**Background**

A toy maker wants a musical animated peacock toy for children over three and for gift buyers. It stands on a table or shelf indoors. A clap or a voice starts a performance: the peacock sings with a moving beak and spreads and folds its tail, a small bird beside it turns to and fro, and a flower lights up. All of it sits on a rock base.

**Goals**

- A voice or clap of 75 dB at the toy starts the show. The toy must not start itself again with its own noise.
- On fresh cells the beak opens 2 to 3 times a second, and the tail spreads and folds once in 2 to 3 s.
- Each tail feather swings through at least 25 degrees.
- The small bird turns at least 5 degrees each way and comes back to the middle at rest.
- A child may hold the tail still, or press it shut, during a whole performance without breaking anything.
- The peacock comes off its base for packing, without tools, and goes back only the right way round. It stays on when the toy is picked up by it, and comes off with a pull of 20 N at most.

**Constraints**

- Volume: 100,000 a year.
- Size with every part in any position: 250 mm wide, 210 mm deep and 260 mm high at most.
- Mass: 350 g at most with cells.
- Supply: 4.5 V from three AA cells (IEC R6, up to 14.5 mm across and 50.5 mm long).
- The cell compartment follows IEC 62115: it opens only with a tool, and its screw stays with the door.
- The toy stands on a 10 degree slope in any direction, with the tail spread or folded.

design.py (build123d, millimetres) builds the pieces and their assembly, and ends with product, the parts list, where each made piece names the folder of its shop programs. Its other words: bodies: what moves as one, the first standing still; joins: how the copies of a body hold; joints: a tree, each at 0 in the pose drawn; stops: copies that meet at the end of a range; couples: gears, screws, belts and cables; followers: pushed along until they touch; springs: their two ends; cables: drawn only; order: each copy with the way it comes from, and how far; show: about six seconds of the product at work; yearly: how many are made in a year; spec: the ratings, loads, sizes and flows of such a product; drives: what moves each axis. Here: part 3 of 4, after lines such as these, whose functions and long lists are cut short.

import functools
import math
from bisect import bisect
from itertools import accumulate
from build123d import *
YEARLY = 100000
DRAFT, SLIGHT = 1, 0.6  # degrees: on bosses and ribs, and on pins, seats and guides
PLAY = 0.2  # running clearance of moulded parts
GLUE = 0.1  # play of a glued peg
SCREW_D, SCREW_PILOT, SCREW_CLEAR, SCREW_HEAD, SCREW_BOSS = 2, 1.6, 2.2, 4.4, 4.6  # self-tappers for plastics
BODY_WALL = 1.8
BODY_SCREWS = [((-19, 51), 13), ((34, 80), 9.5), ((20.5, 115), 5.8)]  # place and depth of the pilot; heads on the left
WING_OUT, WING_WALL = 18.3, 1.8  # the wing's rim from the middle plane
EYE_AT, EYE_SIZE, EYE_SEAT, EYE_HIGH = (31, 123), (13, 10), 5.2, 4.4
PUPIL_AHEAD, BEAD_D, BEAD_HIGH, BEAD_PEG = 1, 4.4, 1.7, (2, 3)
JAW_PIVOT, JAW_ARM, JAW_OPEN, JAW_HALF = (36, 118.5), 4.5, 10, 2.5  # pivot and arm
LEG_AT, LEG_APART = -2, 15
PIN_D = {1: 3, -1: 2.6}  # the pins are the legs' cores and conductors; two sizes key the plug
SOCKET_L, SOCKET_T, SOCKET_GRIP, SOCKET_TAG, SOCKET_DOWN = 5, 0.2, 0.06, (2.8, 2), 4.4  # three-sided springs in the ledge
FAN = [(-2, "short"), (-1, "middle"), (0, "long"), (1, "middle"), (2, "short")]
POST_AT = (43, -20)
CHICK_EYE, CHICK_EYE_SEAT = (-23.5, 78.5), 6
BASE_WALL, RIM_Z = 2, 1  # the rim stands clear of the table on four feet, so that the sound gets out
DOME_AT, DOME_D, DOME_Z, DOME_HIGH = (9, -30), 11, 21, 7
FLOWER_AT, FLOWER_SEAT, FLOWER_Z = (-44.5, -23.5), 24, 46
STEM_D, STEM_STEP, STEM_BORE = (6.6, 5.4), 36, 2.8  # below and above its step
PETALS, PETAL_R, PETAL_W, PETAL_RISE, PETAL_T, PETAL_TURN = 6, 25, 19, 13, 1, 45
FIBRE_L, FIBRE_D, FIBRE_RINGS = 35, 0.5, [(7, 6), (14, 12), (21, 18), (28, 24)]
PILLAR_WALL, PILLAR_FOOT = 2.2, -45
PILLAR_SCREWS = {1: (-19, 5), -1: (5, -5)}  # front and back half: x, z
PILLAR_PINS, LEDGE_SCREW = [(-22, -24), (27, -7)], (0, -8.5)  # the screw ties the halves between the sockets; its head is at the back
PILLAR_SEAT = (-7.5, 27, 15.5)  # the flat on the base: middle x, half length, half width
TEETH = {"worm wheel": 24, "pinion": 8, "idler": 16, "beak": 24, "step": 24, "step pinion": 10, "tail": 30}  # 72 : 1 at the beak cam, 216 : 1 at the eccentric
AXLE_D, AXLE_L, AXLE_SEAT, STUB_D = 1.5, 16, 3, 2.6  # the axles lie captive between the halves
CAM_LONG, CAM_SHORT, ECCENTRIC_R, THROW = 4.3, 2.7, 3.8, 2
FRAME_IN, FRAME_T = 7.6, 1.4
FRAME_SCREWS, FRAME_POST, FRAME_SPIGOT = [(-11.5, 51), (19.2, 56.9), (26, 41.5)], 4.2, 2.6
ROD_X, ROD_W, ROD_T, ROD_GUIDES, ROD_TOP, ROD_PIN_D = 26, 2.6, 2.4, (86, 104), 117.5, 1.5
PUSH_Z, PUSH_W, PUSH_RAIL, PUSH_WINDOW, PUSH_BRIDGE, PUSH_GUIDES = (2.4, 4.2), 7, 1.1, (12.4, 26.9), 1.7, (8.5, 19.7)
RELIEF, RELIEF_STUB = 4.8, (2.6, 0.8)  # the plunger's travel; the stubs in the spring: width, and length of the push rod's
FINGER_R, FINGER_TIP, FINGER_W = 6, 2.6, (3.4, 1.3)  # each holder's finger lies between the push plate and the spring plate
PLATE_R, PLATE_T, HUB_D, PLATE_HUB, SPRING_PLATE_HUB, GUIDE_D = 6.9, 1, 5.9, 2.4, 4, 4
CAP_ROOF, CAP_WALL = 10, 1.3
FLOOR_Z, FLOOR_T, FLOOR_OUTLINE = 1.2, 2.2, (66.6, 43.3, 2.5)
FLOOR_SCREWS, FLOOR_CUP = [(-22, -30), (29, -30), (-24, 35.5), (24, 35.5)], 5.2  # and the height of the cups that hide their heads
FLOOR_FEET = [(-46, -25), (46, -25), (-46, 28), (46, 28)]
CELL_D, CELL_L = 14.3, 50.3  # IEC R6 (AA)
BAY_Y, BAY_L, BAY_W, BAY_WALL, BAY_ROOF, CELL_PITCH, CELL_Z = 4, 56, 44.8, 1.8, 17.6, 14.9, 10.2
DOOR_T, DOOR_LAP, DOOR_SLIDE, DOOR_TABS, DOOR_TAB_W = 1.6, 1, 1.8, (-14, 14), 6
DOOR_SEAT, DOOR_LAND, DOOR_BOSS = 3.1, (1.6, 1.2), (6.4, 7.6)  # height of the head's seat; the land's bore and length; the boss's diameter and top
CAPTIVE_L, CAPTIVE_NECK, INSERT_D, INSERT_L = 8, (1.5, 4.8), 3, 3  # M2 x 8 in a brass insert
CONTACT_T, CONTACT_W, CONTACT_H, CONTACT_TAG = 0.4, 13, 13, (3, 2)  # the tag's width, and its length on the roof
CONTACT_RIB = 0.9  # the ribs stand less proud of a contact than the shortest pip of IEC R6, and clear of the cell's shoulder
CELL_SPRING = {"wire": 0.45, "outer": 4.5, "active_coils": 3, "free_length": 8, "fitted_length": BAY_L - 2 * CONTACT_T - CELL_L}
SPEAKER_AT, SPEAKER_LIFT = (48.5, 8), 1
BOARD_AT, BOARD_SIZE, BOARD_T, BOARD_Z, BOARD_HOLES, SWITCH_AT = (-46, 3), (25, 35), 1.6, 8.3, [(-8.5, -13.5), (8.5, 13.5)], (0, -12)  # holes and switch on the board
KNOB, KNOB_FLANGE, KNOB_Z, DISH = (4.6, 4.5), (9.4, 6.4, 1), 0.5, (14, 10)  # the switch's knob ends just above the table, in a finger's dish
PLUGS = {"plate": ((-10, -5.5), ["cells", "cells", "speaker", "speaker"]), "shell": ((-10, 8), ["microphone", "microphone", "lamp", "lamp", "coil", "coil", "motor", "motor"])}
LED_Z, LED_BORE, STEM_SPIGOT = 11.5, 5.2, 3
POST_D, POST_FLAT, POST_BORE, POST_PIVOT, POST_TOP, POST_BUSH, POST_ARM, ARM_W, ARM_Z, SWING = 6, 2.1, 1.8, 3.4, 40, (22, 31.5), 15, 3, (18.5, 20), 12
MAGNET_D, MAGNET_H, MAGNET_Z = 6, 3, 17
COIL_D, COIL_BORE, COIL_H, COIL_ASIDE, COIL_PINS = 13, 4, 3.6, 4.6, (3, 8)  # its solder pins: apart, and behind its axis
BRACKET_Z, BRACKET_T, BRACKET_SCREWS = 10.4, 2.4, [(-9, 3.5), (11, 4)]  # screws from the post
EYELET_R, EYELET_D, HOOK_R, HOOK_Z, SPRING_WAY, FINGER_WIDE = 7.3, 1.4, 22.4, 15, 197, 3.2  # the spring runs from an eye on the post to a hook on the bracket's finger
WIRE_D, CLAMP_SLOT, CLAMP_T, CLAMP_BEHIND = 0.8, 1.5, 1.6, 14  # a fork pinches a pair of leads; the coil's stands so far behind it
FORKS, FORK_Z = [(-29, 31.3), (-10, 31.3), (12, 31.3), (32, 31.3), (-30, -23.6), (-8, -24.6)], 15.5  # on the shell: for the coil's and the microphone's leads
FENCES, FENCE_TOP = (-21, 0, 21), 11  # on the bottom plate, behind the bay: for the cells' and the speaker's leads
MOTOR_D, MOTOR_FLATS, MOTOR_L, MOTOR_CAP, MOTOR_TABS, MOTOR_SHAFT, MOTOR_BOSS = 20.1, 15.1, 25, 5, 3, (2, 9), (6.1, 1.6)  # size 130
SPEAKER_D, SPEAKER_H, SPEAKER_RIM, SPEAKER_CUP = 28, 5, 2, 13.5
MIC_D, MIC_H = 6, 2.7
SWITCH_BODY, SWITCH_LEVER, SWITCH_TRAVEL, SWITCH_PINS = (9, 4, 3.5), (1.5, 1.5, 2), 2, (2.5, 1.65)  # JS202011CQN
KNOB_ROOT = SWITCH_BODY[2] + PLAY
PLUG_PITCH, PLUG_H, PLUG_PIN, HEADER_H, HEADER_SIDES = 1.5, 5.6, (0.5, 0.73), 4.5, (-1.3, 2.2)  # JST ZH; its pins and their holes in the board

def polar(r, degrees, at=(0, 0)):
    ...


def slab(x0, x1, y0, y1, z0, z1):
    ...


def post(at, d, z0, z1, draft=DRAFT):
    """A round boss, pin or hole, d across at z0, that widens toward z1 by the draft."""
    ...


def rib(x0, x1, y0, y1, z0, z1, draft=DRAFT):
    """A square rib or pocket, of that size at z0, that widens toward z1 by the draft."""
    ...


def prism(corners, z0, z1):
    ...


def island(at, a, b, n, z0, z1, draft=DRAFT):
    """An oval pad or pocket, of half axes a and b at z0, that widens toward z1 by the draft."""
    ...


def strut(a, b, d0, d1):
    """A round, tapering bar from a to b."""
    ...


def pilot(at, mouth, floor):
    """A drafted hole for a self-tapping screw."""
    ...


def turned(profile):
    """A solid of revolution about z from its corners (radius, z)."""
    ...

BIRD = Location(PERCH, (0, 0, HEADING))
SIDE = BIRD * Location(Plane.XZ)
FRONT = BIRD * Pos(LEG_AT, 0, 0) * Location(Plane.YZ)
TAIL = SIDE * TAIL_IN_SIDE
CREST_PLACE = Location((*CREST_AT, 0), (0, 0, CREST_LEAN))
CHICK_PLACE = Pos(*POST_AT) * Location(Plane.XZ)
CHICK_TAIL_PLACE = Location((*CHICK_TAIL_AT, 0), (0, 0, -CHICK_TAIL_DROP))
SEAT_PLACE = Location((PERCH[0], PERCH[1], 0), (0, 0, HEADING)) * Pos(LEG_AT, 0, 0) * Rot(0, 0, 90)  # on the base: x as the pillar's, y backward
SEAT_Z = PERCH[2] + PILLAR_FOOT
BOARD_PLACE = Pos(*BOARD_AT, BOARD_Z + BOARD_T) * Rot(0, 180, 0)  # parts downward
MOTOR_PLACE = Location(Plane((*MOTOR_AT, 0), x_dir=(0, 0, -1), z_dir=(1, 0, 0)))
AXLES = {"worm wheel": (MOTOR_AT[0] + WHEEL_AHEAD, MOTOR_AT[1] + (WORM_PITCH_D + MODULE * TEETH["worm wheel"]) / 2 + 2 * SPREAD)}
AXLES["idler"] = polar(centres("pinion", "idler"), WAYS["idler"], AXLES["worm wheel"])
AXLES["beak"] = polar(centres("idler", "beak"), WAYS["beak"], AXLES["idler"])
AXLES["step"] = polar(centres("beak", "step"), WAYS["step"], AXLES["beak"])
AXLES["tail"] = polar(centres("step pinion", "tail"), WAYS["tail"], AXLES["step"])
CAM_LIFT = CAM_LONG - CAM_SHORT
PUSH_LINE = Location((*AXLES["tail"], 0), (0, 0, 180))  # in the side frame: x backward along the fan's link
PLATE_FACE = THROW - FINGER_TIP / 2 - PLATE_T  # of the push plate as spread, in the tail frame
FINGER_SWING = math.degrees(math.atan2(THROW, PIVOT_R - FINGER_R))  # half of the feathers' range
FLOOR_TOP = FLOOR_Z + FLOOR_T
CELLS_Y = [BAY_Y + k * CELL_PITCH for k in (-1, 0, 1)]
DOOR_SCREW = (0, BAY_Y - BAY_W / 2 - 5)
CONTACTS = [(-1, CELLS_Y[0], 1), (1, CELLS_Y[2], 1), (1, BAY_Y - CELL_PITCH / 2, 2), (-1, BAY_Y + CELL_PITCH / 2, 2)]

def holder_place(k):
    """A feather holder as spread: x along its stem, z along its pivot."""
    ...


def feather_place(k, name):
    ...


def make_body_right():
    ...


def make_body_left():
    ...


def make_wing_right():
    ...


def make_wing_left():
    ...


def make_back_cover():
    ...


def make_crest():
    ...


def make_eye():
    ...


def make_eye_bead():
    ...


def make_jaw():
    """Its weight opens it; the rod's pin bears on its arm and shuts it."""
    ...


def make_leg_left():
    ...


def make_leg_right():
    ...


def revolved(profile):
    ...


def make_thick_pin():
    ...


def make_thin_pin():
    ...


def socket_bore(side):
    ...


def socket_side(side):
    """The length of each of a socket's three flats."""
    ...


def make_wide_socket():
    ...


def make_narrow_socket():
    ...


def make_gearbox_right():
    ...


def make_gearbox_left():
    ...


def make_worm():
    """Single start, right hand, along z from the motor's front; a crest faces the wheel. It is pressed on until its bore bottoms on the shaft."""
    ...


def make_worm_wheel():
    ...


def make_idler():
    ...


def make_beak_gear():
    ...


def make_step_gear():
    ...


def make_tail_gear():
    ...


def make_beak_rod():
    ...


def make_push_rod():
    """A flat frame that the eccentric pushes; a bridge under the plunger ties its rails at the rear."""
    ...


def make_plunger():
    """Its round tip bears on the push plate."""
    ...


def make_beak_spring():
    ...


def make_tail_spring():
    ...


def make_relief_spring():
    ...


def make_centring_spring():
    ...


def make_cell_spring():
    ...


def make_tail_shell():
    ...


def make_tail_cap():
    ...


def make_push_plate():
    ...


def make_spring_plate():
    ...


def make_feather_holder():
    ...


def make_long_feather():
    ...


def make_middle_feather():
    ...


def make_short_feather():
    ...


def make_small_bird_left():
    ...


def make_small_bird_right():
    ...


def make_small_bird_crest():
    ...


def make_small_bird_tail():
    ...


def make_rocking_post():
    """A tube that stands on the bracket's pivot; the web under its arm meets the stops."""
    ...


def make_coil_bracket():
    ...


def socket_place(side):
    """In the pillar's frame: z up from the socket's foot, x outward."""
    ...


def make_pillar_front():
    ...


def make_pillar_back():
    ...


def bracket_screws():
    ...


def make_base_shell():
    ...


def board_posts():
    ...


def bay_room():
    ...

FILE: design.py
def floor_pockets():
    """What the underside's steel forms: the door's recess, windows for its tabs, wells for the screw heads, and a finger's dish round the switch."""
    front, back, top, switch = BAY_Y - BAY_W / 2, BAY_Y + BAY_W / 2, FLOOR_Z + DOOR_T, (BOARD_PLACE * Pos(*SWITCH_AT)).position
    boss = DOOR_BOSS[0] / 2 + 0.3
    return [slab(-BAY_L / 2 - DOOR_LAP - PLAY, BAY_L / 2 + DOOR_LAP + PLAY, front - DOOR_LAP - DOOR_SLIDE - PLAY, back + DOOR_LAP + PLAY, 0, top),
            slab(-4.2, 4.2, DOOR_SCREW[1] - 4.2 - DOOR_SLIDE, front, 0, top), rib(-boss, boss, DOOR_SCREW[1] - boss - DOOR_SLIDE, DOOR_SCREW[1] + boss, DOOR_BOSS[1], 0, SLIGHT),
            *(slab(x - DOOR_TAB_W / 2 - PLAY, x + DOOR_TAB_W / 2 + PLAY, back - 1, back + BAY_WALL + 0.4, 0, FLOOR_TOP + 1.6) for x in DOOR_TABS),
            *(post(at, SCREW_HEAD, FLOOR_CUP - 1.6, 0) for at in FLOOR_SCREWS),
            rib(switch.X - DISH[0] / 2, switch.X + DISH[0] / 2, switch.Y - DISH[1] / 2, switch.Y + DISH[1] / 2, FLOOR_TOP - 1, 0, 30)]


def make_bottom_plate():
    front, back, switch = BAY_Y - BAY_W / 2, BAY_Y + BAY_W / 2, (BOARD_PLACE * Pos(*SWITCH_AT)).position
    with BuildPart() as plate:
        add([island((0, 0), *FLOOR_OUTLINE, FLOOR_TOP, FLOOR_Z), *(post(at, 4, 0, FLOOR_Z, 15) for at in FLOOR_FEET)])
        add(rib(-BAY_L / 2 - BAY_WALL, BAY_L / 2 + BAY_WALL, front - BAY_WALL, back + BAY_WALL, BAY_ROOF + BAY_WALL, FLOOR_Z + 1, SLIGHT))
        add(slab(-BAY_L / 2 - 3, BAY_L / 2 + 3, front - 3 - DOOR_SLIDE, back + 3, FLOOR_Z + 1, FLOOR_TOP + 1.2))  # collar over the door's recess
        add([rib(-5.2, 5.2, DOOR_SCREW[1] - 5.2 - DOOR_SLIDE, front, DOOR_BOSS[1] + 1.6, FLOOR_Z + 1), post(DOOR_SCREW, 2 * INSERT_D, DOOR_BOSS[1] + INSERT_L + 1.4, DOOR_BOSS[1])])
        add([rib(x - 1.5, x + 1.5, back + BAY_WALL + 1.3, back + BAY_WALL + 2.5, FENCE_TOP, FLOOR_Z + 1, SLIGHT) for x in FENCES])
        add([post(at, SCREW_HEAD + 3, FLOOR_CUP, FLOOR_Z + 1) for at in FLOOR_SCREWS] + [post(at, SCREW_BOSS, BOARD_Z, FLOOR_Z + 1) for at in board_posts()])
        add(Pos(*SPEAKER_AT) * turned([(SPEAKER_D / 2 - SPEAKER_RIM, FLOOR_Z + 1), (SPEAKER_D / 2 + 1.4, FLOOR_Z + 1), (SPEAKER_D / 2 + 1.3, FLOOR_TOP + 2.8), (SPEAKER_D / 2 + 0.4, FLOOR_TOP + 2.8),
                                       (SPEAKER_D / 2 + GLUE, FLOOR_TOP + SPEAKER_LIFT), (SPEAKER_D / 2 - SPEAKER_RIM, FLOOR_TOP + SPEAKER_LIFT)]))
        add([bay_room(), *floor_pockets()], mode=Mode.SUBTRACT)
        add([slab(x - DOOR_TAB_W / 2 - PLAY, x + DOOR_TAB_W / 2 + PLAY, back + BAY_WALL + 0.4, back + 5, FLOOR_TOP, 8) for x in DOOR_TABS], mode=Mode.SUBTRACT)
        for way in (-1, 1):  # dividers between the cells
            add(rib(-BAY_L / 2 + 8, BAY_L / 2 - 8, BAY_Y + way * CELL_PITCH / 2 - 0.6, BAY_Y + way * CELL_PITCH / 2 + 0.6, CELL_Z + 3.2, BAY_ROOF + 0.5, 4))
        seats = [(end, y, (CONTACT_W + (cells - 1) * CELL_PITCH) / 2) for end, y, cells in CONTACTS]
        for end, y, half in seats:  # slotted ribs for the contacts' edges
            for way in (-1, 1):
                add(slab(end * (BAY_L / 2 + 0.5), end * (BAY_L / 2 - CONTACT_T - CONTACT_RIB), y + way * (half - 0.5), y + way * (half + 2), BAY_ROOF - 2.6, BAY_ROOF + 0.5))
        for end, y, half in seats:
            add([slab(end * BAY_L / 2, end * (BAY_L / 2 - CONTACT_T - GLUE), y - half - GLUE, y + half + GLUE, BAY_ROOF - 3, BAY_ROOF),
                 slab(end * BAY_L / 2, end * (BAY_L / 2 - 1), y - CONTACT_TAG[0] / 2 - PLAY, y + CONTACT_TAG[0] / 2 + PLAY, BAY_ROOF - 1, 25)], mode=Mode.SUBTRACT)
        with BuildSketch():
            for k in range(-2, 3):  # the speaker's grille
                with Locations((SPEAKER_AT[0] + 4.4 * k, SPEAKER_AT[1])):
                    SlotOverall(2 * math.sqrt(11.4 ** 2 - (4.4 * k) ** 2), 2.2, rotation=90)
            with Locations((switch.X, switch.Y)):
                RectangleRounded(KNOB[0] + SWITCH_TRAVEL + 2 * PLAY, KNOB[1] + 2 * PLAY, 0.5)
            with Locations(*FLOOR_SCREWS):
                Circle(SCREW_CLEAR / 2)
        extrude(amount=FLOOR_CUP + 0.1, mode=Mode.SUBTRACT)
        add([post(DOOR_SCREW, INSERT_D - 0.08, 0, DOOR_BOSS[1] + INSERT_L, 0), post(DOOR_SCREW, SCREW_CLEAR, 0, 15, 0)], mode=Mode.SUBTRACT)
        add([pilot(at, BOARD_Z, FLOOR_TOP - 0.4) for at in board_posts()], mode=Mode.SUBTRACT)
    return plate.part


def make_battery_door():
    back, top = BAY_Y + BAY_W / 2, FLOOR_Z + DOOR_T
    with BuildPart() as door:
        with BuildSketch(Plane.XY.offset(FLOOR_Z)):
            with Locations((0, BAY_Y)):
                RectangleRounded(BAY_L + 2 * DOOR_LAP, BAY_W + 2 * DOOR_LAP, 1)
            with Locations((0, DOOR_SCREW[1] + 1)):
                RectangleRounded(8, 10, 2)
        extrude(amount=DOOR_T)
        add(post(DOOR_SCREW, *DOOR_BOSS, top))
        for x in DOOR_TABS:
            add(Plane.YZ * prism([(back - 0.3, top), (back + DOOR_LAP, top), (back + DOOR_LAP, FLOOR_TOP + 0.1), (back + BAY_WALL + 1.4, FLOOR_TOP + 0.1), (back + BAY_WALL + 1.8, FLOOR_TOP + 0.4),
                                  (back + BAY_WALL + 1.8, FLOOR_TOP + 1.3), (back - 0.3, FLOOR_TOP + 1.3)], x - DOOR_TAB_W / 2, x + DOOR_TAB_W / 2))
        add([post(DOOR_SCREW, SCREW_HEAD - 0.2, DOOR_SEAT, 0), post(DOOR_SCREW, DOOR_LAND[0], 0, 10, 0), post(DOOR_SCREW, SCREW_CLEAR, DOOR_SEAT + DOOR_LAND[1], 10)], mode=Mode.SUBTRACT)
    return door.part


def contact_outline(cells, tag):
    """Corners (x, y, radius) of a flat contact with a tag of that length; y = 0 lies at the bay's roof."""
    half, w = (CONTACT_W + (cells - 1) * CELL_PITCH) / 2, CONTACT_TAG[0] / 2
    return [(-half, -CONTACT_H, 1.5), (half, -CONTACT_H, 1.5), (half, 0, 0.5), (w, 0, 0.3), (w, tag, 0), (-w, tag, 0), (-w, 0, 0.3), (-half, 0, 0.5)]


def flat_contact(cells, tag):
    corners = contact_outline(cells, tag)
    with BuildPart() as plate:
        with BuildSketch() as outline:
            Polygon(*((x, y) for x, y, _ in corners), align=None)
            for x, y, radius in corners:
                if radius:
                    fillet(outline.vertices().sort_by_distance((x, y))[0], radius)
        extrude(amount=CONTACT_T)
    return plate.part


def contact(cells):
    """Its tag is bent over the bay's roof after fitting."""
    t, w, knee = CONTACT_T, CONTACT_TAG[0] / 2, BAY_WALL - CONTACT_T
    with BuildPart() as plate:
        add(flat_contact(cells, knee))
        with BuildSketch(Plane.XZ.offset(-knee)):
            with Locations((0, t / 2)):
                Rectangle(2 * w, t)
        revolve(axis=Axis((0, knee, 2 * t), (1, 0, 0)), revolution_arc=90)
        add(slab(-w, w, BAY_WALL, BAY_WALL + t, 2 * t, 2 * t + CONTACT_TAG[1]))
    return plate.part


def make_end_contact():
    return contact(1)


def make_bridge_contact():
    return contact(2)


def make_board():
    with BuildPart() as board:
        with BuildSketch():
            Rectangle(*BOARD_SIZE)
            with Locations(*BOARD_HOLES):
                Circle(SCREW_CLEAR / 2, mode=Mode.SUBTRACT)
            with Locations(SWITCH_AT), GridLocations(SWITCH_PINS[0], 2 * SWITCH_PINS[1], 3, 2):
                Circle(0.45, mode=Mode.SUBTRACT)
            for at, leads in PLUGS.values():
                with Locations(at), GridLocations(0, PLUG_PITCH, 1, len(leads)):
                    Circle(PLUG_PIN[1] / 2, mode=Mode.SUBTRACT)
        extrude(amount=BOARD_T)
    return board.part


def make_switch_knob():
    """In the switch's frame, pressed on its lever. The flange keeps it in the base and covers the slot; ribs give the finger a hold."""
    root, tip, lever = KNOB_ROOT, BOARD_Z - KNOB_Z, SWITCH_LEVER[0] / 2 - 0.03
    with BuildPart() as knob:
        with BuildSketch(Plane.XY.offset(root)):
            RectangleRounded(*KNOB_FLANGE[:2], 1)
        extrude(amount=KNOB_FLANGE[2])
        with BuildSketch(Plane.XY.offset(root)):
            RectangleRounded(*KNOB, 0.6)
        extrude(amount=tip - root, taper=DRAFT)
        add([rib(x - 0.15, x + 0.15, -KNOB[1], KNOB[1], tip - 0.4, tip + 0.1, 35) for x in (-1.2, 0, 1.2)], mode=Mode.SUBTRACT)
        add([slab(-lever, lever, -lever, lever, root, SWITCH_BODY[2] + SWITCH_LEVER[2]), rib(-lever, lever, -lever, lever, root + 0.3, root - 0.1, 45)], mode=Mode.SUBTRACT)
    return knob.part


def dome_port():
    return slab(-0.8, 0.8, 2, DOME_D, -1, 2.8)


def make_dome():
    r, wall = DOME_D / 2, 1.2
    with BuildPart() as dome:
        with BuildSketch(Plane.XZ):
            with BuildLine():
                for radius in (r, r - wall):
                    CenterArc((0, DOME_HIGH - r), radius, 0, 90)
                    Line((radius, 0), (radius, DOME_HIGH - r))
                Line((r, 0), (r - wall, 0))
                Line((0, DOME_HIGH), (0, DOME_HIGH - wall))
            make_face()
        revolve(axis=Axis.Z)
        add(dome_port(), mode=Mode.SUBTRACT)  # lets the sound in from behind
    return dome.part


# ======== Flowers
def make_stem():
    low, high, bore, spigot = STEM_D[0] / 2, STEM_D[1] / 2, STEM_BORE / 2, (LED_BORE - GLUE) / 2
    foot, top = FLOWER_SEAT - STEM_SPIGOT, FLOWER_Z + 1
    return revolved([(bore - 0.1, foot), (spigot - 0.2, foot), (spigot, foot + 0.3), (spigot, FLOWER_SEAT), (low, FLOWER_SEAT), (low - 0.15, STEM_STEP), (high + 0.4, STEM_STEP + 0.3), (high + 0.3, FLOWER_Z - 2),
                     (high, FLOWER_Z - 2), (high, top - 0.3), (high - 0.1, top), (bore + 0.1, top), (bore - 0.1, FLOWER_SEAT)])


def petal_rise(r):
    """Height of the petals' middle over their hub."""
    return PETAL_RISE * (1 - (1 - (r - STEM_D[1] / 2) / (PETAL_R + 14)) ** 2) / (1 - (1 - (PETAL_R - STEM_D[1] / 2) / (PETAL_R + 14)) ** 2)


def petal_line(lift):
    return [(r, petal_rise(r) + lift) for r in (STEM_D[1] / 2 + 0.5, PETAL_R / 2, PETAL_R + 1)]


def make_petals():
    lower, upper = petal_line(-PETAL_T * 0.6), petal_line(PETAL_T * 0.6)
    with BuildPart() as ring:
        with BuildSketch(Plane.XZ):
            with BuildLine():
                ThreePointArc(*lower)
                ThreePointArc(*upper)
                Line(lower[0], upper[0])
                Line(lower[-1], upper[-1])
            make_face()
        revolve(axis=Axis.Z)
        with BuildSketch() as petal:
            with BuildLine():
                for way in (-1, 1):
                    Spline((1, 0), (0.35 * PETAL_R, way * 0.36 * PETAL_W), (0.64 * PETAL_R, way * PETAL_W / 2), (0.88 * PETAL_R, way * 0.3 * PETAL_W), (PETAL_R, 0))
            make_face()
        with BuildSketch(Plane.XY.offset(-5)) as plan:
            with PolarLocations(0, PETALS):
                add(petal.sketch)
            Circle(6)
        extrude(plan.sketch, 30, mode=Mode.INTERSECT)
        add(post((0, 0), STEM_D[1] + 2.2, -2, 1, 0))
        add(post((0, 0), STEM_D[1] - 0.08, -3, 3, 0), mode=Mode.SUBTRACT)
    return ring.part


# ======== Bought parts
def make_fibre_tuft():
    """The flange of its ferrule keeps the petals on the stem."""
    apex, dense, flange = FLOWER_Z - 1.2, 7, STEM_D[1] / 2 + 0.45
    with BuildPart() as tuft:
        add(turned([(0, FLOWER_SEAT - STEM_SPIGOT), (STEM_BORE / 2 - 0.15, FLOWER_SEAT - STEM_SPIGOT), (STEM_BORE / 2 - 0.15, FLOWER_Z + 1), (flange, FLOWER_Z + 1), (flange, FLOWER_Z + 1.8), (2, FLOWER_Z + 1.8), (3.9, apex + dense - 1), (0, apex + dense)]))
        strands = [Pos(0, 0, apex) * Rot(0, 0, (k + ring / 2) * 360 / count) * Rot(0, lean, 0) for ring, (lean, count) in enumerate(FIBRE_RINGS) for k in range(count)]
        add([place * prism([polar(FIBRE_D / 2 + 0.03, 72 * k) for k in range(5)], dense - 1.2, FIBRE_L + 2) for place in strands])
    return tuft.part

def motor_can(width, top, length):
    return post((0, 0), width, top, top - length, 0) & slab(-20, 20, -(MOTOR_FLATS + width - MOTOR_D) / 2, (MOTOR_FLATS + width - MOTOR_D) / 2, -50, 50)


def make_motor():
    with BuildPart() as motor:
        add(motor_can(MOTOR_D, 0, MOTOR_L - MOTOR_CAP))
        fillet(motor.faces().sort_by(Axis.Z)[-1].edges(), 0.9)
        add(motor_can(MOTOR_D - 1, MOTOR_CAP - MOTOR_L, MOTOR_CAP))
        add([post((0, 0), MOTOR_BOSS[0], 0, MOTOR_BOSS[1], 0), post((0, 0), MOTOR_BOSS[0], -MOTOR_L, -MOTOR_L - MOTOR_TABS / 2, 0)])
        add([slab(x - 0.2, x + 0.2, -1, 1, -MOTOR_L, -MOTOR_L - MOTOR_TABS) for x in (-0.33 * MOTOR_D, 0.33 * MOTOR_D)])
        add(post((0, 0), MOTOR_SHAFT[0] + 0.04, -MOTOR_BOSS[1] - 1, 3, 0), mode=Mode.SUBTRACT)
    return motor.part


def make_motor_shaft():
    r = MOTOR_SHAFT[0] / 2
    return revolved([(0, -MOTOR_BOSS[1] - 0.9), (r, -MOTOR_BOSS[1] - 0.9), (r, MOTOR_SHAFT[1] - 0.2), (r - 0.2, MOTOR_SHAFT[1]), (0, MOTOR_SHAFT[1])])


def make_capacitor():
    """A ceramic disc behind the motor, in the motor's frame, with its leads on the terminals."""
    z, reach = -MOTOR_L - MOTOR_TABS + 0.6, 0.33 * MOTOR_D - 0.2
    with BuildPart() as part:
        add(post((0, 0), 4, z - 0.4, z - 2, 0))
        add([strut((way * 1.2, 0, z - 1.2), (way * (reach - 0.1), 0, z), 0.5, 0.5) for way in (-1, 1)])
    return part.part


def make_speaker():
    r, cup = SPEAKER_D / 2, SPEAKER_CUP / 2
    with BuildPart() as speaker:
        add(turned([(0, -1.2), (cup - 2, -2), (r - SPEAKER_RIM, -0.6), (r - SPEAKER_RIM, 0), (r, 0), (r, -1.1), (r - 2.3, -1.1), (r - 2.6, -3.1), (cup, -3.1), (cup, -SPEAKER_H), (0, -SPEAKER_H)]))
        add(slab(-2.6, 2.6, -10.7, -7.1, -3.7, -3))  # solder pads
    return speaker.part


def make_microphone():
    with BuildPart() as capsule:
        add([post((0, 0), MIC_D, 0, MIC_H, 0), post((0, 0), 4.4, MIC_H, MIC_H + 0.2, 0), post((-1.1, 0), 1.3, 0, -0.2, 0), post((1.1, 0), 1.3, 0, -0.2, 0)])
    return capsule.part


def make_lamp():
    with BuildPart() as lamp:
        add([post((0, 0), 5.8, 0, 1, 0), post((0, 0), 5, 1, 6.1, 0), *(slab(x - 0.25, x + 0.25, -0.25, 0.25, -4, 0) for x in (-1.25, 1.25))])
        with Locations((0, 0, 6.1)):
            Sphere(2.5)
    return lamp.part


def make_switch_body():
    with BuildPart() as body:
        add(slab(-SWITCH_BODY[0] / 2, SWITCH_BODY[0] / 2, -SWITCH_BODY[1] / 2, SWITCH_BODY[1] / 2, 0, SWITCH_BODY[2]))
        with Locations((0, 0, SWITCH_BODY[2])):
            Box(SWITCH_LEVER[0] + SWITCH_TRAVEL + 0.2, SWITCH_LEVER[1] + 0.2, 2, mode=Mode.SUBTRACT)
        with Locations((0, 0, -1.2)), GridLocations(SWITCH_PINS[0], 2 * SWITCH_PINS[1], 3, 2):
            Box(0.6, 0.4, 4)
    return body.part


def make_switch_lever():
    with BuildPart() as lever:
        with Locations((-SWITCH_TRAVEL / 2, 0, SWITCH_BODY[2] - 0.95)):
            Box(SWITCH_LEVER[0], SWITCH_LEVER[1], SWITCH_LEVER[2] + 0.95, align=(Align.CENTER, Align.CENTER, Align.MIN))
    return lever.part


def make_coil():
    """The winding's ends are soldered to two pins in an ear of its bobbin."""
    apart, behind = COIL_PINS
    with BuildPart() as coil:
        add([post((0, 0), COIL_D, 0, COIL_H, 0), slab(-apart, apart, 0, behind + 1.2, 0, 1.2)])
        add([post((way * apart / 2, behind), 0.7, 1, COIL_H, 0) for way in (-1, 1)])
        add(post((0, 0), COIL_BORE, 0, COIL_H, 0), mode=Mode.SUBTRACT)
    return coil.part


def plug_pins(name):
    count = len(PLUGS[name][1])
    return [(0, PLUG_PITCH * (k - (count - 1) / 2)) for k in range(count)]


def plug_nose(name, play):
    """What enters the header: a block with a key rib at each end of one side."""
    half, (near, far) = plug_pins(name)[-1][1] + 1, HEADER_SIDES
    return [slab(near + 0.45 - play, far - 0.75 + play, -half - play, half + play, 1, HEADER_H), *(slab(0, far - 0.4 + play, way * (half - 0.6 - play), way * (half + play), 1, HEADER_H) for way in (-1, 1))]


def header(name):
    half = plug_pins(name)[-1][1] + PLUG_PITCH
    with BuildPart() as part:
        add(slab(*HEADER_SIDES, -half, half, 0, HEADER_H))
        add(plug_nose(name, 0.05), mode=Mode.SUBTRACT)
        add([post(at, PLUG_PIN[0], -BOARD_T - 1, HEADER_H - 0.7, 0) for at in plug_pins(name)])
    return part.part


def plug(name):
    """Its crimped contacts grip the header's pins."""
    half = plug_pins(name)[-1][1] + PLUG_PITCH
    with BuildPart() as part:
        add([*plug_nose(name, 0), slab(HEADER_SIDES[0], HEADER_SIDES[1] - 0.1, -half, half, HEADER_H, PLUG_H)])
        add([post(at, d, low, PLUG_H, 0) for at in plug_pins(name) for d, low in ((PLUG_PIN[0] - 0.04, 0), (WIRE_D + 0.1, HEADER_H - 0.7))], mode=Mode.SUBTRACT)
    return part.part


def make_plate_header():
    return header("plate")


def make_shell_header():
    return header("shell")


def make_plate_plug():
    return plug("plate")


def make_shell_plug():
    return plug("shell")


def make_magnet():
    r = MAGNET_D / 2
    return revolved([(0, 0), (r - 0.15, 0), (r, 0.2), (r, MAGNET_H - 0.2), (r - 0.15, MAGNET_H), (0, MAGNET_H)])


def make_cell():
    r = CELL_D / 2
    return revolved([(0, 0), (r - 0.4, 0), (r, 0.5), (r, CELL_L - 1.7), (r - 0.4, CELL_L - 1.2), (2.55, CELL_L - 1.2), (2.55, CELL_L), (0, CELL_L)])


def make_axle():
    r = AXLE_D / 2
    return revolved([(0, 0), (r - 0.15, 0), (r, 0.15), (r, AXLE_L - 0.15), (r - 0.15, AXLE_L), (0, AXLE_L)])


def tapping_screw(length):
    r = SCREW_D / 2
    with BuildPart() as screw:
        add(turned([(0, -length), (0.2, -length), (r, 1.6 - length), (r, 0), (1.9, 0), (1.9, 0.96), (1.3, 1.66), (0, 1.66)]))
        add([slab(-1, 1, -0.22, 0.22, 0.8, 2), slab(-0.22, 0.22, -1, 1, 0.8, 2)], mode=Mode.SUBTRACT)
    return screw.part


def make_door_screw():
    r, neck = SCREW_D / 2, CAPTIVE_NECK[0] / 2
    with BuildPart() as screw:
        add(turned([(0, -CAPTIVE_L), (r - 0.2, -CAPTIVE_L), (r, 0.2 - CAPTIVE_L), (r, -CAPTIVE_NECK[1]), (neck, -CAPTIVE_NECK[1]), (neck, 0), (2, 0), (2, 0.9), (1.3, 1.6), (0, 1.6)]))
        add([slab(-1, 1, -0.22, 0.22, 0.8, 2), slab(-0.22, 0.22, -1, 1, 0.8, 2)], mode=Mode.SUBTRACT)
    return screw.part


def make_insert():
    return revolved([(SCREW_D / 2, 0), (INSERT_D / 2, 0), (INSERT_D / 2, -INSERT_L), (SCREW_D / 2, -INSERT_L)])


def make_screw():
    return tapping_screw(6)


def make_long_screw():
    return tapping_screw(8)


# ======== Assembly
FLIP = Rot(180, 0, 0)
FACE = {1: Location(), -1: FLIP}  # a piece whose z points to that side


def spot(place, *at):
    return [round(v, 3) for v in (place * Pos(*at)).position]


def way(place, *along):
    return [round(v, 6) for v in (place * Pos(*along)).position - place.position]


def contact_place(end, y):
    return Location(Plane((end * BAY_L / 2, y, BAY_ROOF), x_dir=(0, -end, 0), z_dir=(-end, 0, 0)))


def cell_end(k):
    """Where the negative end of cell k rests, with z toward its positive end."""
    end = (1, -1, 1)[k]
    return Location(Plane((end * (BAY_L / 2 - CONTACT_T - CELL_SPRING["fitted_length"]), CELLS_Y[k], CELL_Z), z_dir=(-end, 0, 0)))


UPRIGHT = Rot(-90, 0, 0)
FEET = {side: FRONT * Pos(side * LEG_APART / 2, 0) for side in (1, -1)}
SOCKETS = {side: FRONT * socket_place(side) for side in (1, -1)}
AXLE_PLACE = {name: SIDE * Pos(*at) for name, at in AXLES.items()}
EYES = {side: SIDE * Pos(*EYE_AT, side * EYE_SEAT) * FACE[side] for side in (1, -1)}
MOTOR = SIDE * MOTOR_PLACE
BEAK_SPRING_PLACE = SIDE * Pos(ROD_X, ROD_TOP) * UPRIGHT
TAIL_SPRING_PLACE = TAIL * Pos(0, 0, THROW + FINGER_TIP / 2 + PLATE_T)
LINK = SIDE * PUSH_LINE
RELIEF_SPRING_PLACE = LINK * Pos(PUSH_WINDOW[0], 0, sum(PUSH_Z) / 2) * Rot(0, 90, 0)
EYELET = Vector(*polar(EYELET_R + EYELET_D / 2 + 1, SPRING_WAY, POST_AT), sum(ARM_Z) / 2)
HOOK_WAY = (Vector(*polar(HOOK_R, SPRING_WAY, POST_AT), HOOK_Z) - EYELET).normalized()
CENTRING_SPRING_PLACE = Location(Plane(EYELET, z_dir=HOOK_WAY))
PLUG_PLACE = {name: BOARD_PLACE * Pos(*at) * FLIP for name, (at, _) in PLUGS.items()}
SWITCH_PLACE = BOARD_PLACE * Pos(*SWITCH_AT, BOARD_T)
SPEAKER_PLACE = Pos(*SPEAKER_AT, FLOOR_TOP + SPEAKER_LIFT) * FLIP
MIC_PLACE = Pos(*DOME_AT, DOME_Z - MIC_H - 0.2)
COIL_PLACE = Pos(POST_AT[0] + COIL_ASIDE, POST_AT[1] + POST_ARM, BRACKET_Z + BRACKET_T)
LAMP_PLACE = Pos(*FLOWER_AT, LED_Z)

if __name__ == "__main__":
    screw, long_screw, bead, holder, eye = make_screw(), make_long_screw(), make_eye_bead(), make_feather_holder(), make_eye()
    feathers = {"long": make_long_feather(), "middle": make_middle_feather(), "short": make_short_feather()}
    assembly = Compound(children=[
        Location() * make_base_shell(),  # Base shell-1
        Location() * make_bottom_plate(),  # Bottom plate-1
        Location() * make_battery_door(),  # Battery door-1
        *[contact_place(end, y) * make_end_contact() for end, y, _ in CONTACTS[:2]],  # End contact
        *[contact_place(end, y) * make_bridge_contact() for end, y, _ in CONTACTS[2:]],  # Bridge contact
        *[cell_end(k) * FLIP * make_cell_spring() for k in range(3)],  # Cell spring
        *[cell_end(k) * make_cell() for k in range(3)],  # Cell
        BOARD_PLACE * make_board(),  # Board-1
        SWITCH_PLACE * make_switch_body(),  # Switch-1
        SWITCH_PLACE * make_switch_lever(),  # Switch lever-1
        SWITCH_PLACE * Pos(-SWITCH_TRAVEL / 2, 0) * make_switch_knob(),  # Switch knob-1
        PLUG_PLACE["plate"] * make_plate_header(),  # Four-pin header-1
        PLUG_PLACE["plate"] * make_plate_plug(),  # Four-pin plug-1
        PLUG_PLACE["shell"] * make_shell_header(),  # Eight-pin header-1
        PLUG_PLACE["shell"] * make_shell_plug(),  # Eight-pin plug-1
        SPEAKER_PLACE * make_speaker(),  # Speaker-1
        MIC_PLACE * make_microphone(),  # Microphone-1
        Pos(*DOME_AT, DOME_Z) * make_dome(),  # Dome-1
        LAMP_PLACE * make_lamp(),  # LED-1
        Pos(*FLOWER_AT) * make_stem(),  # Flower stem-1
        Pos(*FLOWER_AT, FLOWER_Z) * Rot(0, 0, PETAL_TURN) * make_petals(),  # Petal ring-1
        Pos(*FLOWER_AT) * make_fibre_tuft(),  # Fibre tuft-1
        FRONT * make_pillar_front(),  # Pillar front-1
        FRONT * make_pillar_back(),  # Pillar back-1
        SOCKETS[1] * make_wide_socket(),  # Wide socket-1
        SOCKETS[-1] * make_narrow_socket(),  # Narrow socket-1
        Pos(*POST_AT) * make_coil_bracket(),  # Coil bracket-1
        COIL_PLACE * make_coil(),  # Coil-1
        Pos(*POST_AT) * make_rocking_post(),  # Rocking post-1
        Pos(POST_AT[0], POST_AT[1] + POST_ARM, MAGNET_Z) * make_magnet(),  # Magnet-1
        CENTRING_SPRING_PLACE * make_centring_spring(),  # Centring spring-1
        CHICK_PLACE * make_small_bird_left(),  # Small bird left-1
        CHICK_PLACE * make_small_bird_right(),  # Small bird right-1
        CHICK_PLACE * make_small_bird_crest(),  # Small bird crest-1
        CHICK_PLACE * CHICK_TAIL_PLACE * UPRIGHT * make_small_bird_tail(),  # Small bird tail-1
        SIDE * make_body_right(),  # Body right-1
        SIDE * make_body_left(),  # Body left-1
        SIDE * Pos(0, 0, WING_OUT) * make_wing_right(),  # Wing right-1
        SIDE * Pos(0, 0, -WING_OUT) * make_wing_left(),  # Wing left-1
        BIRD * make_back_cover(),  # Back cover-1
        SIDE * CREST_PLACE * make_crest(),  # Crest-1
        *[place * eye for place in EYES.values()],  # Eye
        *[place * Pos(PUPIL_AHEAD, 0, EYE_HIGH - 0.8) * bead for place in EYES.values()],  # Eye bead
        *[CHICK_PLACE * Pos(*CHICK_EYE, side * CHICK_EYE_SEAT) * FACE[side] * bead for side in (1, -1)],  # Eye bead
        SIDE * Pos(*JAW_PIVOT) * make_jaw(),  # Jaw-1
        FEET[1] * make_leg_left(),  # Leg left-1
        FEET[-1] * make_leg_right(),  # Leg right-1
        FEET[1] * UPRIGHT * make_thick_pin(),  # Thick pin-1
        FEET[-1] * UPRIGHT * make_thin_pin(),  # Thin pin-1
        SIDE * make_gearbox_right(),  # Gearbox right-1
        SIDE * make_gearbox_left(),  # Gearbox left-1
        MOTOR * make_motor(),  # Motor-1
        MOTOR * make_motor_shaft(),  # Motor shaft-1
        MOTOR * make_capacitor(),  # Capacitor-1
        MOTOR * make_worm(),  # Worm-1
        *[AXLE_PLACE[name] * Pos(0, 0, -AXLE_L / 2) * make_axle() for name in ("worm wheel", "beak", "step", "tail")],  # Axle
        AXLE_PLACE["worm wheel"] * make_worm_wheel(),  # Worm wheel-1
        AXLE_PLACE["idler"] * make_idler(),  # Idler gear-1
        AXLE_PLACE["beak"] * make_beak_gear(),  # Beak cam gear-1
        AXLE_PLACE["step"] * make_step_gear(),  # Step gear-1
        AXLE_PLACE["tail"] * make_tail_gear(),  # Tail cam gear-1
        SIDE * make_beak_rod(),  # Beak rod-1
        BEAK_SPRING_PLACE * make_beak_spring(),  # Beak spring-1
        LINK * make_push_rod(),  # Push rod-1
        LINK * make_plunger(),  # Plunger-1
        RELIEF_SPRING_PLACE * make_relief_spring(),  # Relief spring-1
        TAIL * make_tail_shell(),  # Tail shell-1
        TAIL * make_tail_cap(),  # Tail cap-1
        TAIL * Pos(0, 0, PLATE_FACE) * make_push_plate(),  # Push plate-1
        TAIL * Pos(0, 0, THROW + FINGER_TIP / 2) * make_spring_plate(),  # Spring plate-1
        TAIL_SPRING_PLACE * make_tail_spring(),  # Tail spring-1
        *[holder_place(k) * holder for k, _ in FAN],  # Feather holder
        *[feather_place(k, name) * feathers[name] for k, name in FAN if name == "long"],  # Long feather
        *[feather_place(k, name) * feathers[name] for k, name in FAN if name == "middle"],  # Middle feather
        *[feather_place(k, name) * feathers[name] for k, name in FAN if name == "short"],  # Short feather
        *[SIDE * Pos(*at, FRAME_IN + FRAME_T) * screw for at in FRAME_SCREWS],  # Screw
        TAIL * Pos(0, 0, CAP_ROOF + CAP_WALL) * screw,  # Screw-4
        *[SIDE * Pos(*at, -BODY_WALL) * FLIP * screw for at, _ in BODY_SCREWS],  # Screw
        *[Pos(*at, BOARD_Z + BOARD_T) * screw for at in board_posts()],  # Screw
        Pos(*DOOR_SCREW, DOOR_SEAT) * FLIP * make_door_screw(),  # Door screw-1
        Pos(*DOOR_SCREW, DOOR_BOSS[1]) * FLIP * make_insert(),  # Insert-1
        *[SEAT_PLACE * Pos(x, -z, SEAT_Z - BASE_WALL) * FLIP * long_screw for x, z in PILLAR_SCREWS.values()],  # Long screw
        *[Pos(*at, BRACKET_Z) * FLIP * long_screw for at in bracket_screws()],  # Long screw
        *[Pos(*at, FLOOR_CUP - 1.6) * FLIP * long_screw for at in FLOOR_SCREWS],  # Long screw
        FRONT * Pos(*LEDGE_SCREW, -PILLAR_WALL) * FLIP * long_screw,  # Long screw-9
    ])

# ======== Product
UP, DOWN = [0, 0, 1], [0, 0, -1]
RIGHT, LEFT, AHEAD, ASTERN = way(SIDE, 0, 0, 1), way(SIDE, 0, 0, -1), way(SIDE, 1, 0, 0), way(SIDE, -1, 0, 0)
TAILWARD = way(TAIL, 0, 0, 1)
FAN_COPIES = ["Short feather-1", "Middle feather-1", "Long feather-1", "Middle feather-2", "Short feather-2"]
RED, BLACK, ROCK, ORANGE, PLUME = "#e0401c plastic", "#1c1c1e plastic", "#66788f plastic", "#f6a43c plastic", "#ccd6f4 plastic"
ACETAL, PIN_WIRE, NATURAL = "acetal (POM)", "cold-heading steel C10C", "#efece2 plastic"
MADE = {
    "Base shell": ("ABS", ROCK), "Bottom plate": ("ABS", BLACK), "Battery door": ("ABS", BLACK), "Pillar front": ("ABS", "#4d5a6d plastic"), "Pillar back": ("ABS", "#4d5a6d plastic"),
    "End contact": ("brass C260", "nickel"), "Bridge contact": ("brass C260", "nickel"), "Cell spring": ("spring steel", "nickel"), "Board": ("FR4", "green"),
    "Dome": ("ABS", "#7f9cc0 plastic"), "Flower stem": ("PC", "clear"), "Petal ring": ("PP", "#1f62d8 plastic"), "Switch knob": ("ABS", BLACK),
    "Wide socket": ("phosphor bronze", "nickel"), "Narrow socket": ("phosphor bronze", "nickel"), "Thick pin": (PIN_WIRE, "nickel"), "Thin pin": (PIN_WIRE, "nickel"),
    "Coil bracket": ("ABS", BLACK), "Rocking post": ("PA6", BLACK), "Centring spring": ("stainless steel 304", "steel"), "Small bird left": ("ABS", ORANGE), "Small bird right": ("ABS", ORANGE),
    "Small bird crest": ("ABS", "#e0241a plastic"), "Small bird tail": ("PC", "#f8bd6c plastic"),
    "Body right": ("ABS", RED), "Body left": ("ABS", RED), "Wing right": ("ABS", "#3c9e2a plastic"), "Wing left": ("ABS", "#3c9e2a plastic"), "Back cover": ("ABS", "#cfc526 plastic"),
    "Crest": ("PC", "#d42418 plastic"), "Eye": ("ABS", "white plastic"), "Eye bead": ("ABS", BLACK), "Jaw": ("ABS", "#f0702a plastic"), "Leg left": ("PA6", BLACK), "Leg right": ("PA6", BLACK),
    "Gearbox right": ("ABS", NATURAL), "Gearbox left": ("ABS", NATURAL), "Worm": (ACETAL, NATURAL), "Worm wheel": ("PA6", NATURAL), "Idler gear": (ACETAL, NATURAL), "Beak cam gear": ("PA6", NATURAL),
    "Step gear": (ACETAL, NATURAL), "Tail cam gear": ("PA6", NATURAL), "Beak rod": (ACETAL, NATURAL), "Push rod": (ACETAL, NATURAL), "Plunger": (ACETAL, NATURAL),
    "Beak spring": ("spring steel", "steel"), "Tail spring": ("spring steel", "steel"), "Relief spring": ("spring steel", "steel"),
    "Tail shell": ("ABS", RED), "Tail cap": ("ABS", RED), "Push plate": ("PA6", NATURAL), "Spring plate": ("PA6", NATURAL), "Feather holder": (ACETAL, "#c6d47a plastic"),
    "Long feather": ("PP", PLUME), "Middle feather": ("PP", PLUME), "Short feather": ("PP", PLUME)}
FLAGS = {"Wide socket": {"flexible": True}, "Narrow socket": {"flexible": True}, "End contact": {"set": True}, "Bridge contact": {"set": True}}
MOTOR_NAME, SWITCH_NAME = "small brushed DC motor 130, 6 V, 9100 rpm, knurled shaft", "slide switch DPDT JS202011CQN, 6 V, 0.6 A over both poles in parallel"
BOUGHT = {
    "Motor": {"bought": MOTOR_NAME, "material": "steel", "finish": "zinc steel", "grams": 16.6},
    "Motor shaft": {"bought": MOTOR_NAME, "material": "steel", "finish": "steel", "grams": 0.27},
    "Capacitor": {"bought": "ceramic disc capacitor 100 nF 50 V", "material": "ceramic", "finish": "#d9902f plastic", "grams": 0.1},
    "Switch": {"bought": SWITCH_NAME, "material": "zinc steel", "finish": "zinc steel", "grams": 0.5},
    "Switch lever": {"bought": SWITCH_NAME, "material": "pom", "finish": "black plastic", "grams": 0.03},
    "Speaker": {"bought": "mylar toy speaker, 28 across, 8 ohm 0.5 W", "material": "zinc steel", "finish": "zinc steel", "grams": 5.5},
    "Microphone": {"bought": "6 mm electret microphone, -42 dB", "material": "aluminium", "finish": "aluminium", "grams": 0.25},
    "LED": {"bought": "LED 5", "finish": "clear"},
    "Fibre tuft": {"bought": "fibre-optic tuft, 80 PMMA strands 0.25 x 60 in a flanged ferrule", "material": "acrylic", "finish": "#eef4fb plastic", "grams": 0.7},
    "Coil": {"bought": "air-core coil 13 x 3.6 on a bobbin with two solder pins, 60 ohm, 4.5 V", "material": "copper", "finish": "copper", "grams": 2.4},
    "Magnet": {"bought": "MAGNET 6x3"}, "Cell": {"bought": "CELL AA", "grams": 23},
    "Axle": {"bought": f"ISO2338 {AXLE_D}x{AXLE_L}"},
    "Four-pin header": {"bought": "header JST B4B-ZR, 1 A", "material": "nylon", "finish": "white plastic", "grams": 0.12},
    "Eight-pin header": {"bought": "header JST B8B-ZR, 1 A", "material": "nylon", "finish": "white plastic", "grams": 0.22},
    "Four-pin plug": {"bought": "plug JST ZHR-4 with crimp contacts, 1 A", "material": "nylon", "finish": "white plastic", "grams": 0.1},
    "Eight-pin plug": {"bought": "plug JST ZHR-8 with crimp contacts, 1 A", "material": "nylon", "finish": "white plastic", "grams": 0.2},
    "Door screw": {"bought": f"captive pan head screw M2 x {CAPTIVE_L}, waisted shank", "material": "steel", "finish": "zinc steel", "grams": 0.26,
                   "threads": [{"male": True, "d": SCREW_D, "pitch": 0.4, "from": [0, 0, -CAPTIVE_NECK[1]], "to": [0, 0, -CAPTIVE_L]}]},
    "Insert": {"bought": f"INSERT M2x{INSERT_L}"},
    "Screw": {"bought": "TAPPING 2x6"}, "Long screw": {"bought": "TAPPING 2x8"}}


def put(copies, come_from=None, travel=30):
    return {"put": copies.split(", "), **({"from": come_from, "travel": travel} if come_from else {})}


def gear_pair(follows, drive, teeth, driven_teeth, copies):
    return {"follows": follows, "drive": drive, "ratio": -TEETH[teeth] / TEETH[driven_teeth], "between": copies}


def wire(colour, *points):
    """A lead that runs through the points, on the parts that stand still."""
    steps = [Vector(b) - Vector(a) for a, b in zip(points, points[1:])]
    ways = [steps[0], *(a / a.length ** 2 + b / b.length ** 2 for a, b in zip(steps, steps[1:])), steps[-1]]
    return {"d": WIRE_D, "finish": f"{colour} plastic", "through": [["frame", [round(v, 3) for v in at], [round(v, 3) for v in along.normalized()]] for at, along in zip(points, ways)]}


def from_plug(name, k, toward):
    """The contact of a pair's lead k in its plug, and where the lead has arched over in that direction."""
    (plug_name, leads), = ((key, leads) for key, (_, leads) in PLUGS.items() if name in leads)
    x, y, z = spot(PLUG_PLACE[plug_name], *plug_pins(plug_name)[::-1][leads.index(name) + k], 0)
    return [(x, y, z + HEADER_H - 0.7), (x, y, z + PLUG_H), (*polar(0.94, toward, (x, y)), z + PLUG_H + 2.26), (*polar(3.2, toward, (x, y)), z + PLUG_H + 3.2)]


def abreast(k, *points):
    """The way of lead k of a pair that runs side by side through the points; lead 0 is the left one."""
    aside = [Vector(a[1] - b[1], b[0] - a[0]).normalized() * (0.5 - k) * WIRE_D for a, b in zip([points[0], *points], [*points[1:], points[-1]])]
    return [tuple(Vector(at) + step) for at, step in zip(points, aside)]


def through(*forks):
    return [(x + way * CLAMP_T, y, FORK_Z) for x, y in forks for way in (-1, 1)]


def behind_bay(lane):
    """The way from the board round the cell bay, behind the fences; each lead has its own lane."""
    back = BAY_Y + BAY_W / 2 + BAY_WALL + 0.72
    return [(x, y, 7 + 0.9 * lane) for x, y in ((-31.4, 18), (-31.6, 26), (-30.7, 28.5), (-28, 29.5), *((x + way * 2, back) for x in FENCES for way in (-1, 1)))]


def tag_of(end, y):
    return spot(contact_place(end, y), 0, BAY_WALL + CONTACT_T + 0.4, CONTACT_TAG[1])


def motor_lead(side):
    """Some 55 long, so that it is soldered on the bench. Its loop is hooked round the rear screw boss of Body right, clear of the seam."""
    z, (x, y), tab = 2.1 - 0.5 * side, BODY_SCREWS[0][0], -side * 0.33 * MOTOR_D
    from_pin = [(LEG_AT, 37.4, -side * (LEG_APART - PIN_D[side]) / 2), (LEG_AT - 0.9, 37.3, -side * 3.6), (-6, 37.3, -side * 1.6), (-9.6, 38.6, 0.8 - side * 0.9), (-14, 42.6, z)]
    loop = [(*polar(3.1, turn, (x, y)), z) for turn in (235, 180, 120, 60, 10)]
    to_tab = [(-14.4, 47.4, z), (-11.4, 44.6, (z + 0.6 * tab) / 1.6), (-8, 44.6, 0.9 * tab), (-6.4, 46, tab)]
    return [spot(SIDE, *at) for at in (*from_pin, *loop, *to_tab)]


def socket_lead(side):
    k, x = (side + 1) // 2, PILLAR_SEAT[0] + side * 0.6
    slack = abreast(k, (-44, 15.7, 18.5), (-50, 18.5, 18.4), (-51.5, 25, 19.6), (-46, 30.5, 21), (-39, 28.5, 21), (-35, 21.5, 20.9), (-30, 17, 21.2))
    way_up = [(x, PILLAR_FOOT), (x - 1.5, -32), (x - 1.5 + side, -22)] + ([(-4, -15.6), (3, -13.6), (8.5, -12.8), (13.6, -11.4), (14.8, -8)] if side > 0 else [(-13.6, -14), (-14.8, -8.6)])
    tag = spot(SOCKETS[side] * Rot(0, 0, 60), socket_bore(side) + SOCKET_T / 2, 0.4 - socket_side(side) / 2 - SOCKET_TAG[0], SOCKET_L - SOCKET_TAG[1] / 2)
    return [*from_plug("motor", k, 180), *slack, *(spot(FRONT, u, v, 0) for u, v in way_up), tag]


def coil_lead(k):
    x, y, z = spot(COIL_PLACE, 0, CLAMP_BEHIND, 1.5)
    run = abreast(k, (-44, 12.5, 17.6), (-51, 14.5, 15.4), (-53.5, 20.5, 15), (-49, 27, 15), (-39, 30.8, FORK_Z), *through(*FORKS[:4]), (41, 27.5, 15), (46.4, 20, z), (x, y + 2, z), (x, y - 1.4, z))
    return [*from_plug("coil", k, 180), *run, spot(COIL_PLACE, (0.5 - k) * COIL_PINS[0], COIL_PINS[1], 2.2)]


def microphone_lead(k):
    run = abreast(k, (-43.5, 5.6, 17.8), (-48, 1.5, 16.4), (-48.5, -6, 15.5), (-44.5, -14.5, 15.5), (-38, -21.8, FORK_Z), *through(*FORKS[4:]), (-1, -25.4, 14.6), (3.6, -27.8, 13.8))
    return [*from_plug("microphone", k, 180), *run, spot(MIC_PLACE, 0.2 - 2 * k, 0.2, -2.2), spot(MIC_PLACE, 1.1 - 2.2 * k, 0, -0.2)]


def lamp_lead(k):
    run = abreast(k, (-44.5, 9, 17.8), (-51.5, 4.5, 16), (-53.5, -4, 15), (-51.5, -12, 13.4), (-47.5, -18, 9.4))
    return [*from_plug("lamp", k, 180), *run, spot(LAMP_PLACE, 1.25 - 2.5 * k, 0, -3.6)]


# Supply: three AA cells in series, 4.5 V, through the slide switch (the only stop), a 0.75 A resettable fuse and a diode against reversed cells.
# One rail of 4.2 V: 0.35 A while playing, 0.75 A at most. The four-pin plug takes the bottom plate's leads, which lie behind fences. The eight-pin plug takes
# the shell's, which forks hold, with loops of 50 and more over the board; drawn out, it parts the two halves of the base.
# Motor, 0.11 A (0.35 A stalled): transistor Q1, "motor" pair, sockets in the ledge, the pins in the legs, two looped leads.
# Coil, 0.07 A either way: bridge U2, "coil" pair. LED, 0.012 A: Q1 through a resistor, "lamp" pair.
# Speaker, 0.3 A at most and 0.3 W at full song: bridge Q4 to Q7, push-pull from the chip's two PWM outputs, "speaker" pair.
# The chip's program ignores the trigger while it plays and for 0.5 s after the drives stop, so that the toy doesn't start itself again.
CABLES = [
    wire("red", *from_plug("cells", 0, -40), (-30.6, -9.2, 20.1), tag_of(*CONTACTS[0][:2])),
    wire("black", *from_plug("cells", 1, 20), (-30.7, 1.4, 18.2), (-30.7, 7, 15.8), (-31, 13, 10.6), *behind_bay(2), (28.4, 29.4, 10), (31.6, 27, 13), (32, 23, 17.6), (29.6, 20, 20.2), tag_of(*CONTACTS[1][:2])),
    *(wire("yellow", *from_plug("speaker", k, 40 + 15 * k), (-31.7 - 0.9 * k, 4.4 + k, 17 - k), (-31.6 - 0.7 * k, 11, 10.6 - 0.8 * k), *behind_bay(1 - k), (31, 29, 8.4 - 0.9 * k), (42 - k, 24.5 - k, 9.8),
           spot(SPEAKER_PLACE, 1.3 - 2.6 * k, -8.9, -3.9)) for k in (0, 1)),
    *(wire(colour, *lead(side)) for lead in (socket_lead, motor_lead) for side, colour in ((1, "red"), (-1, "black"))),
    *(wire(colour, *lead(k)) for colour, lead in (("blue", coil_lead), ("white", microphone_lead), ("green", lamp_lead)) for k in (0, 1))]

product = {
    "name": "Musical peacock toy",
    "yearly": YEARLY,
    "pieces": {**{name: {"folder": name.lower().replace(" ", "_"), "material": material, "finish": finish, **FLAGS.get(name, {})} for name, (material, finish) in MADE.items()}, **BOUGHT},
    "bodies": {
        "frame": ["Base shell-1"], "rotor": ["Motor shaft-1", "Worm-1"], "worm wheel": ["Worm wheel-1"], "idler": ["Idler gear-1"], "beak gear": ["Beak cam gear-1"], "step gear": ["Step gear-1"],
        "tail gear": ["Tail cam gear-1"], "beak rod": ["Beak rod-1"], "jaw": ["Jaw-1"], "push rod": ["Push rod-1"], "plunger": ["Plunger-1"], "push plate": ["Push plate-1"], "spring plate": ["Spring plate-1"],
        "switch lever": ["Switch lever-1", "Switch knob-1"],
        **{f"feather {n}": [f"Feather holder-{n}", copy] for n, copy in enumerate(FAN_COPIES, 1)},
        "small bird": ["Rocking post-1", "Magnet-1", "Small bird left-1", "Small bird right-1", "Small bird crest-1", "Small bird tail-1", "Eye bead-3", "Eye bead-4"]},
    "joins": [
        ["Worm-1", "Motor shaft-1", "press"], ["Capacitor-1", "Motor-1", "solder"],
        ["Leg left-1", "Thick pin-1", "overmould"], ["Leg right-1", "Thin pin-1", "overmould"],
        ["Wide socket-1", "Thick pin-1", "clamp"], ["Narrow socket-1", "Thin pin-1", "clamp"],  # a plug: the peacock pulls out of the ledge with about 9 N
        ["Leg left-1", "Leg right-1", "press"], ["Leg right-1", "Body right-1", "glue"], ["Eye-1", "Body right-1", "glue"], ["Eye-2", "Body left-1", "glue"], ["Eye bead-1", "Eye-1", "glue"], ["Eye bead-2", "Eye-2", "glue"],
        ["Wing right-1", "Body right-1", "glue"], ["Wing left-1", "Body left-1", "glue"], ["Back cover-1", "Body right-1", "glue"], ["Back cover-1", "Body left-1", "glue"],
        *([copy, f"Feather holder-{n}", "snap"] for n, copy in enumerate(FAN_COPIES, 1)),
        ["Tail shell-1", "Gearbox left-1", "snap"], ["Tail shell-1", "Gearbox right-1", "snap"],
        ["Pillar front-1", "Pillar back-1", "glue"], ["Dome-1", "Base shell-1", "glue"], ["Microphone-1", "Base shell-1", "glue"], ["LED-1", "Base shell-1", "glue"],
        ["Flower stem-1", "Base shell-1", "glue"], ["Petal ring-1", "Flower stem-1", "press"], ["Fibre tuft-1", "Flower stem-1", "glue"], ["Insert-1", "Bottom plate-1", "press"],
        ["Speaker-1", "Bottom plate-1", "glue"], ["Switch-1", "Board-1", "solder"], ["Switch knob-1", "Switch lever-1", "press"], ["Coil-1", "Coil bracket-1", "glue"],
        *(join for pins in ("Four-pin", "Eight-pin") for join in ([f"{pins} header-1", "Board-1", "solder"], [f"{pins} plug-1", f"{pins} header-1", "press"])),  # a plug holds by the grip of its contacts
        *([f"{kind} contact-{n}", "Bottom plate-1", "stake"] for kind in ("End", "Bridge") for n in (1, 2)),  # their tags are bent over, not upset
        ["Cell spring-1", "Bridge contact-1", "solder"], ["Cell spring-2", "Bridge contact-2", "solder"], ["Cell spring-3", "End contact-2", "solder"],
        ["Magnet-1", "Rocking post-1", "glue"], ["Small bird left-1", "Small bird right-1", "glue"],
        *([copy, f"Small bird {half}-1", "glue"] for copy in ("Rocking post-1", "Small bird crest-1", "Small bird tail-1") for half in ("left", "right")),
        ["Eye bead-3", "Small bird left-1", "glue"], ["Eye bead-4", "Small bird right-1", "glue"]],

    "joints": [
        *({"name": name, "type": "hinge", "on": "frame", "moves": name, "at": spot(AXLE_PLACE[axle_name], 0, 0, z), "axis": RIGHT}
          for name, axle_name, z in (("tail gear", "tail", 0), ("step gear", "step", -2), ("beak gear", "beak", -2), ("idler", "idler", -3.5), ("worm wheel", "worm wheel", 0))),
        {"name": "rotor", "type": "hinge", "on": "frame", "moves": "rotor", "at": spot(MOTOR, 0, 0, 0), "axis": AHEAD},
        {"name": "beak rod", "type": "slide", "on": "frame", "moves": "beak rod", "at": spot(SIDE, ROD_X, ROD_GUIDES[0], 0), "axis": UP, "range": [-CAM_LIFT / 2, CAM_LIFT / 2]},
        {"name": "jaw", "type": "hinge", "on": "frame", "moves": "jaw", "at": spot(SIDE, *JAW_PIVOT, 0), "axis": RIGHT, "range": [-JAW_OPEN - 0.1, JAW_OPEN + 0.1]},
        {"name": "push rod", "type": "slide", "on": "frame", "moves": "push rod", "at": spot(LINK, sum(PUSH_GUIDES) / 2, 0, sum(PUSH_Z) / 2), "axis": ASTERN, "range": [-2 * THROW, 0]},
        {"name": "relief", "type": "slide", "on": "push rod", "moves": "plunger", "at": spot(LINK, PUSH_WINDOW[1], 0, sum(PUSH_Z) / 2), "axis": ASTERN, "range": [-RELIEF, 0]},
        *({"name": name, "type": "slide", "on": "frame", "moves": name, "at": spot(TAIL, 0, 0, THROW), "axis": TAILWARD, "range": [-2 * THROW, 0]} for name in ("push plate", "spring plate")),
        *({"name": f"feather {n}", "type": "hinge", "on": "frame", "moves": f"feather {n}", "at": spot(holder_place(k), 0, 0, 0), "axis": way(holder_place(k), 0, 0, 1), "range": [-2 * FINGER_SWING, 0]} for n, (k, _) in enumerate(FAN, 1)),
        {"name": "small bird", "type": "hinge", "on": "frame", "moves": "small bird", "at": [*POST_AT, POST_BUSH[0]], "axis": UP, "range": [-SWING, SWING]},
        {"name": "switch", "type": "slide", "on": "frame", "moves": "switch lever", "at": spot(SWITCH_PLACE, 0, 0, SWITCH_BODY[2] / 2), "axis": way(SWITCH_PLACE, 1, 0, 0), "range": [0, SWITCH_TRAVEL]}],
    "couples": [
        gear_pair("step gear", "tail gear", "tail", "step pinion", ["Step gear-1", "Tail cam gear-1"]),
        gear_pair("beak gear", "step gear", "step", "beak", ["Beak cam gear-1", "Step gear-1"]),
        gear_pair("idler", "beak gear", "beak", "idler", ["Idler gear-1", "Beak cam gear-1"]),
        gear_pair("worm wheel", "idler", "idler", "pinion", ["Worm wheel-1", "Idler gear-1"]),
        {"follows": "rotor", "drive": "worm wheel", "ratio": -TEETH["worm wheel"], "between": ["Worm-1", "Worm wheel-1"]}],
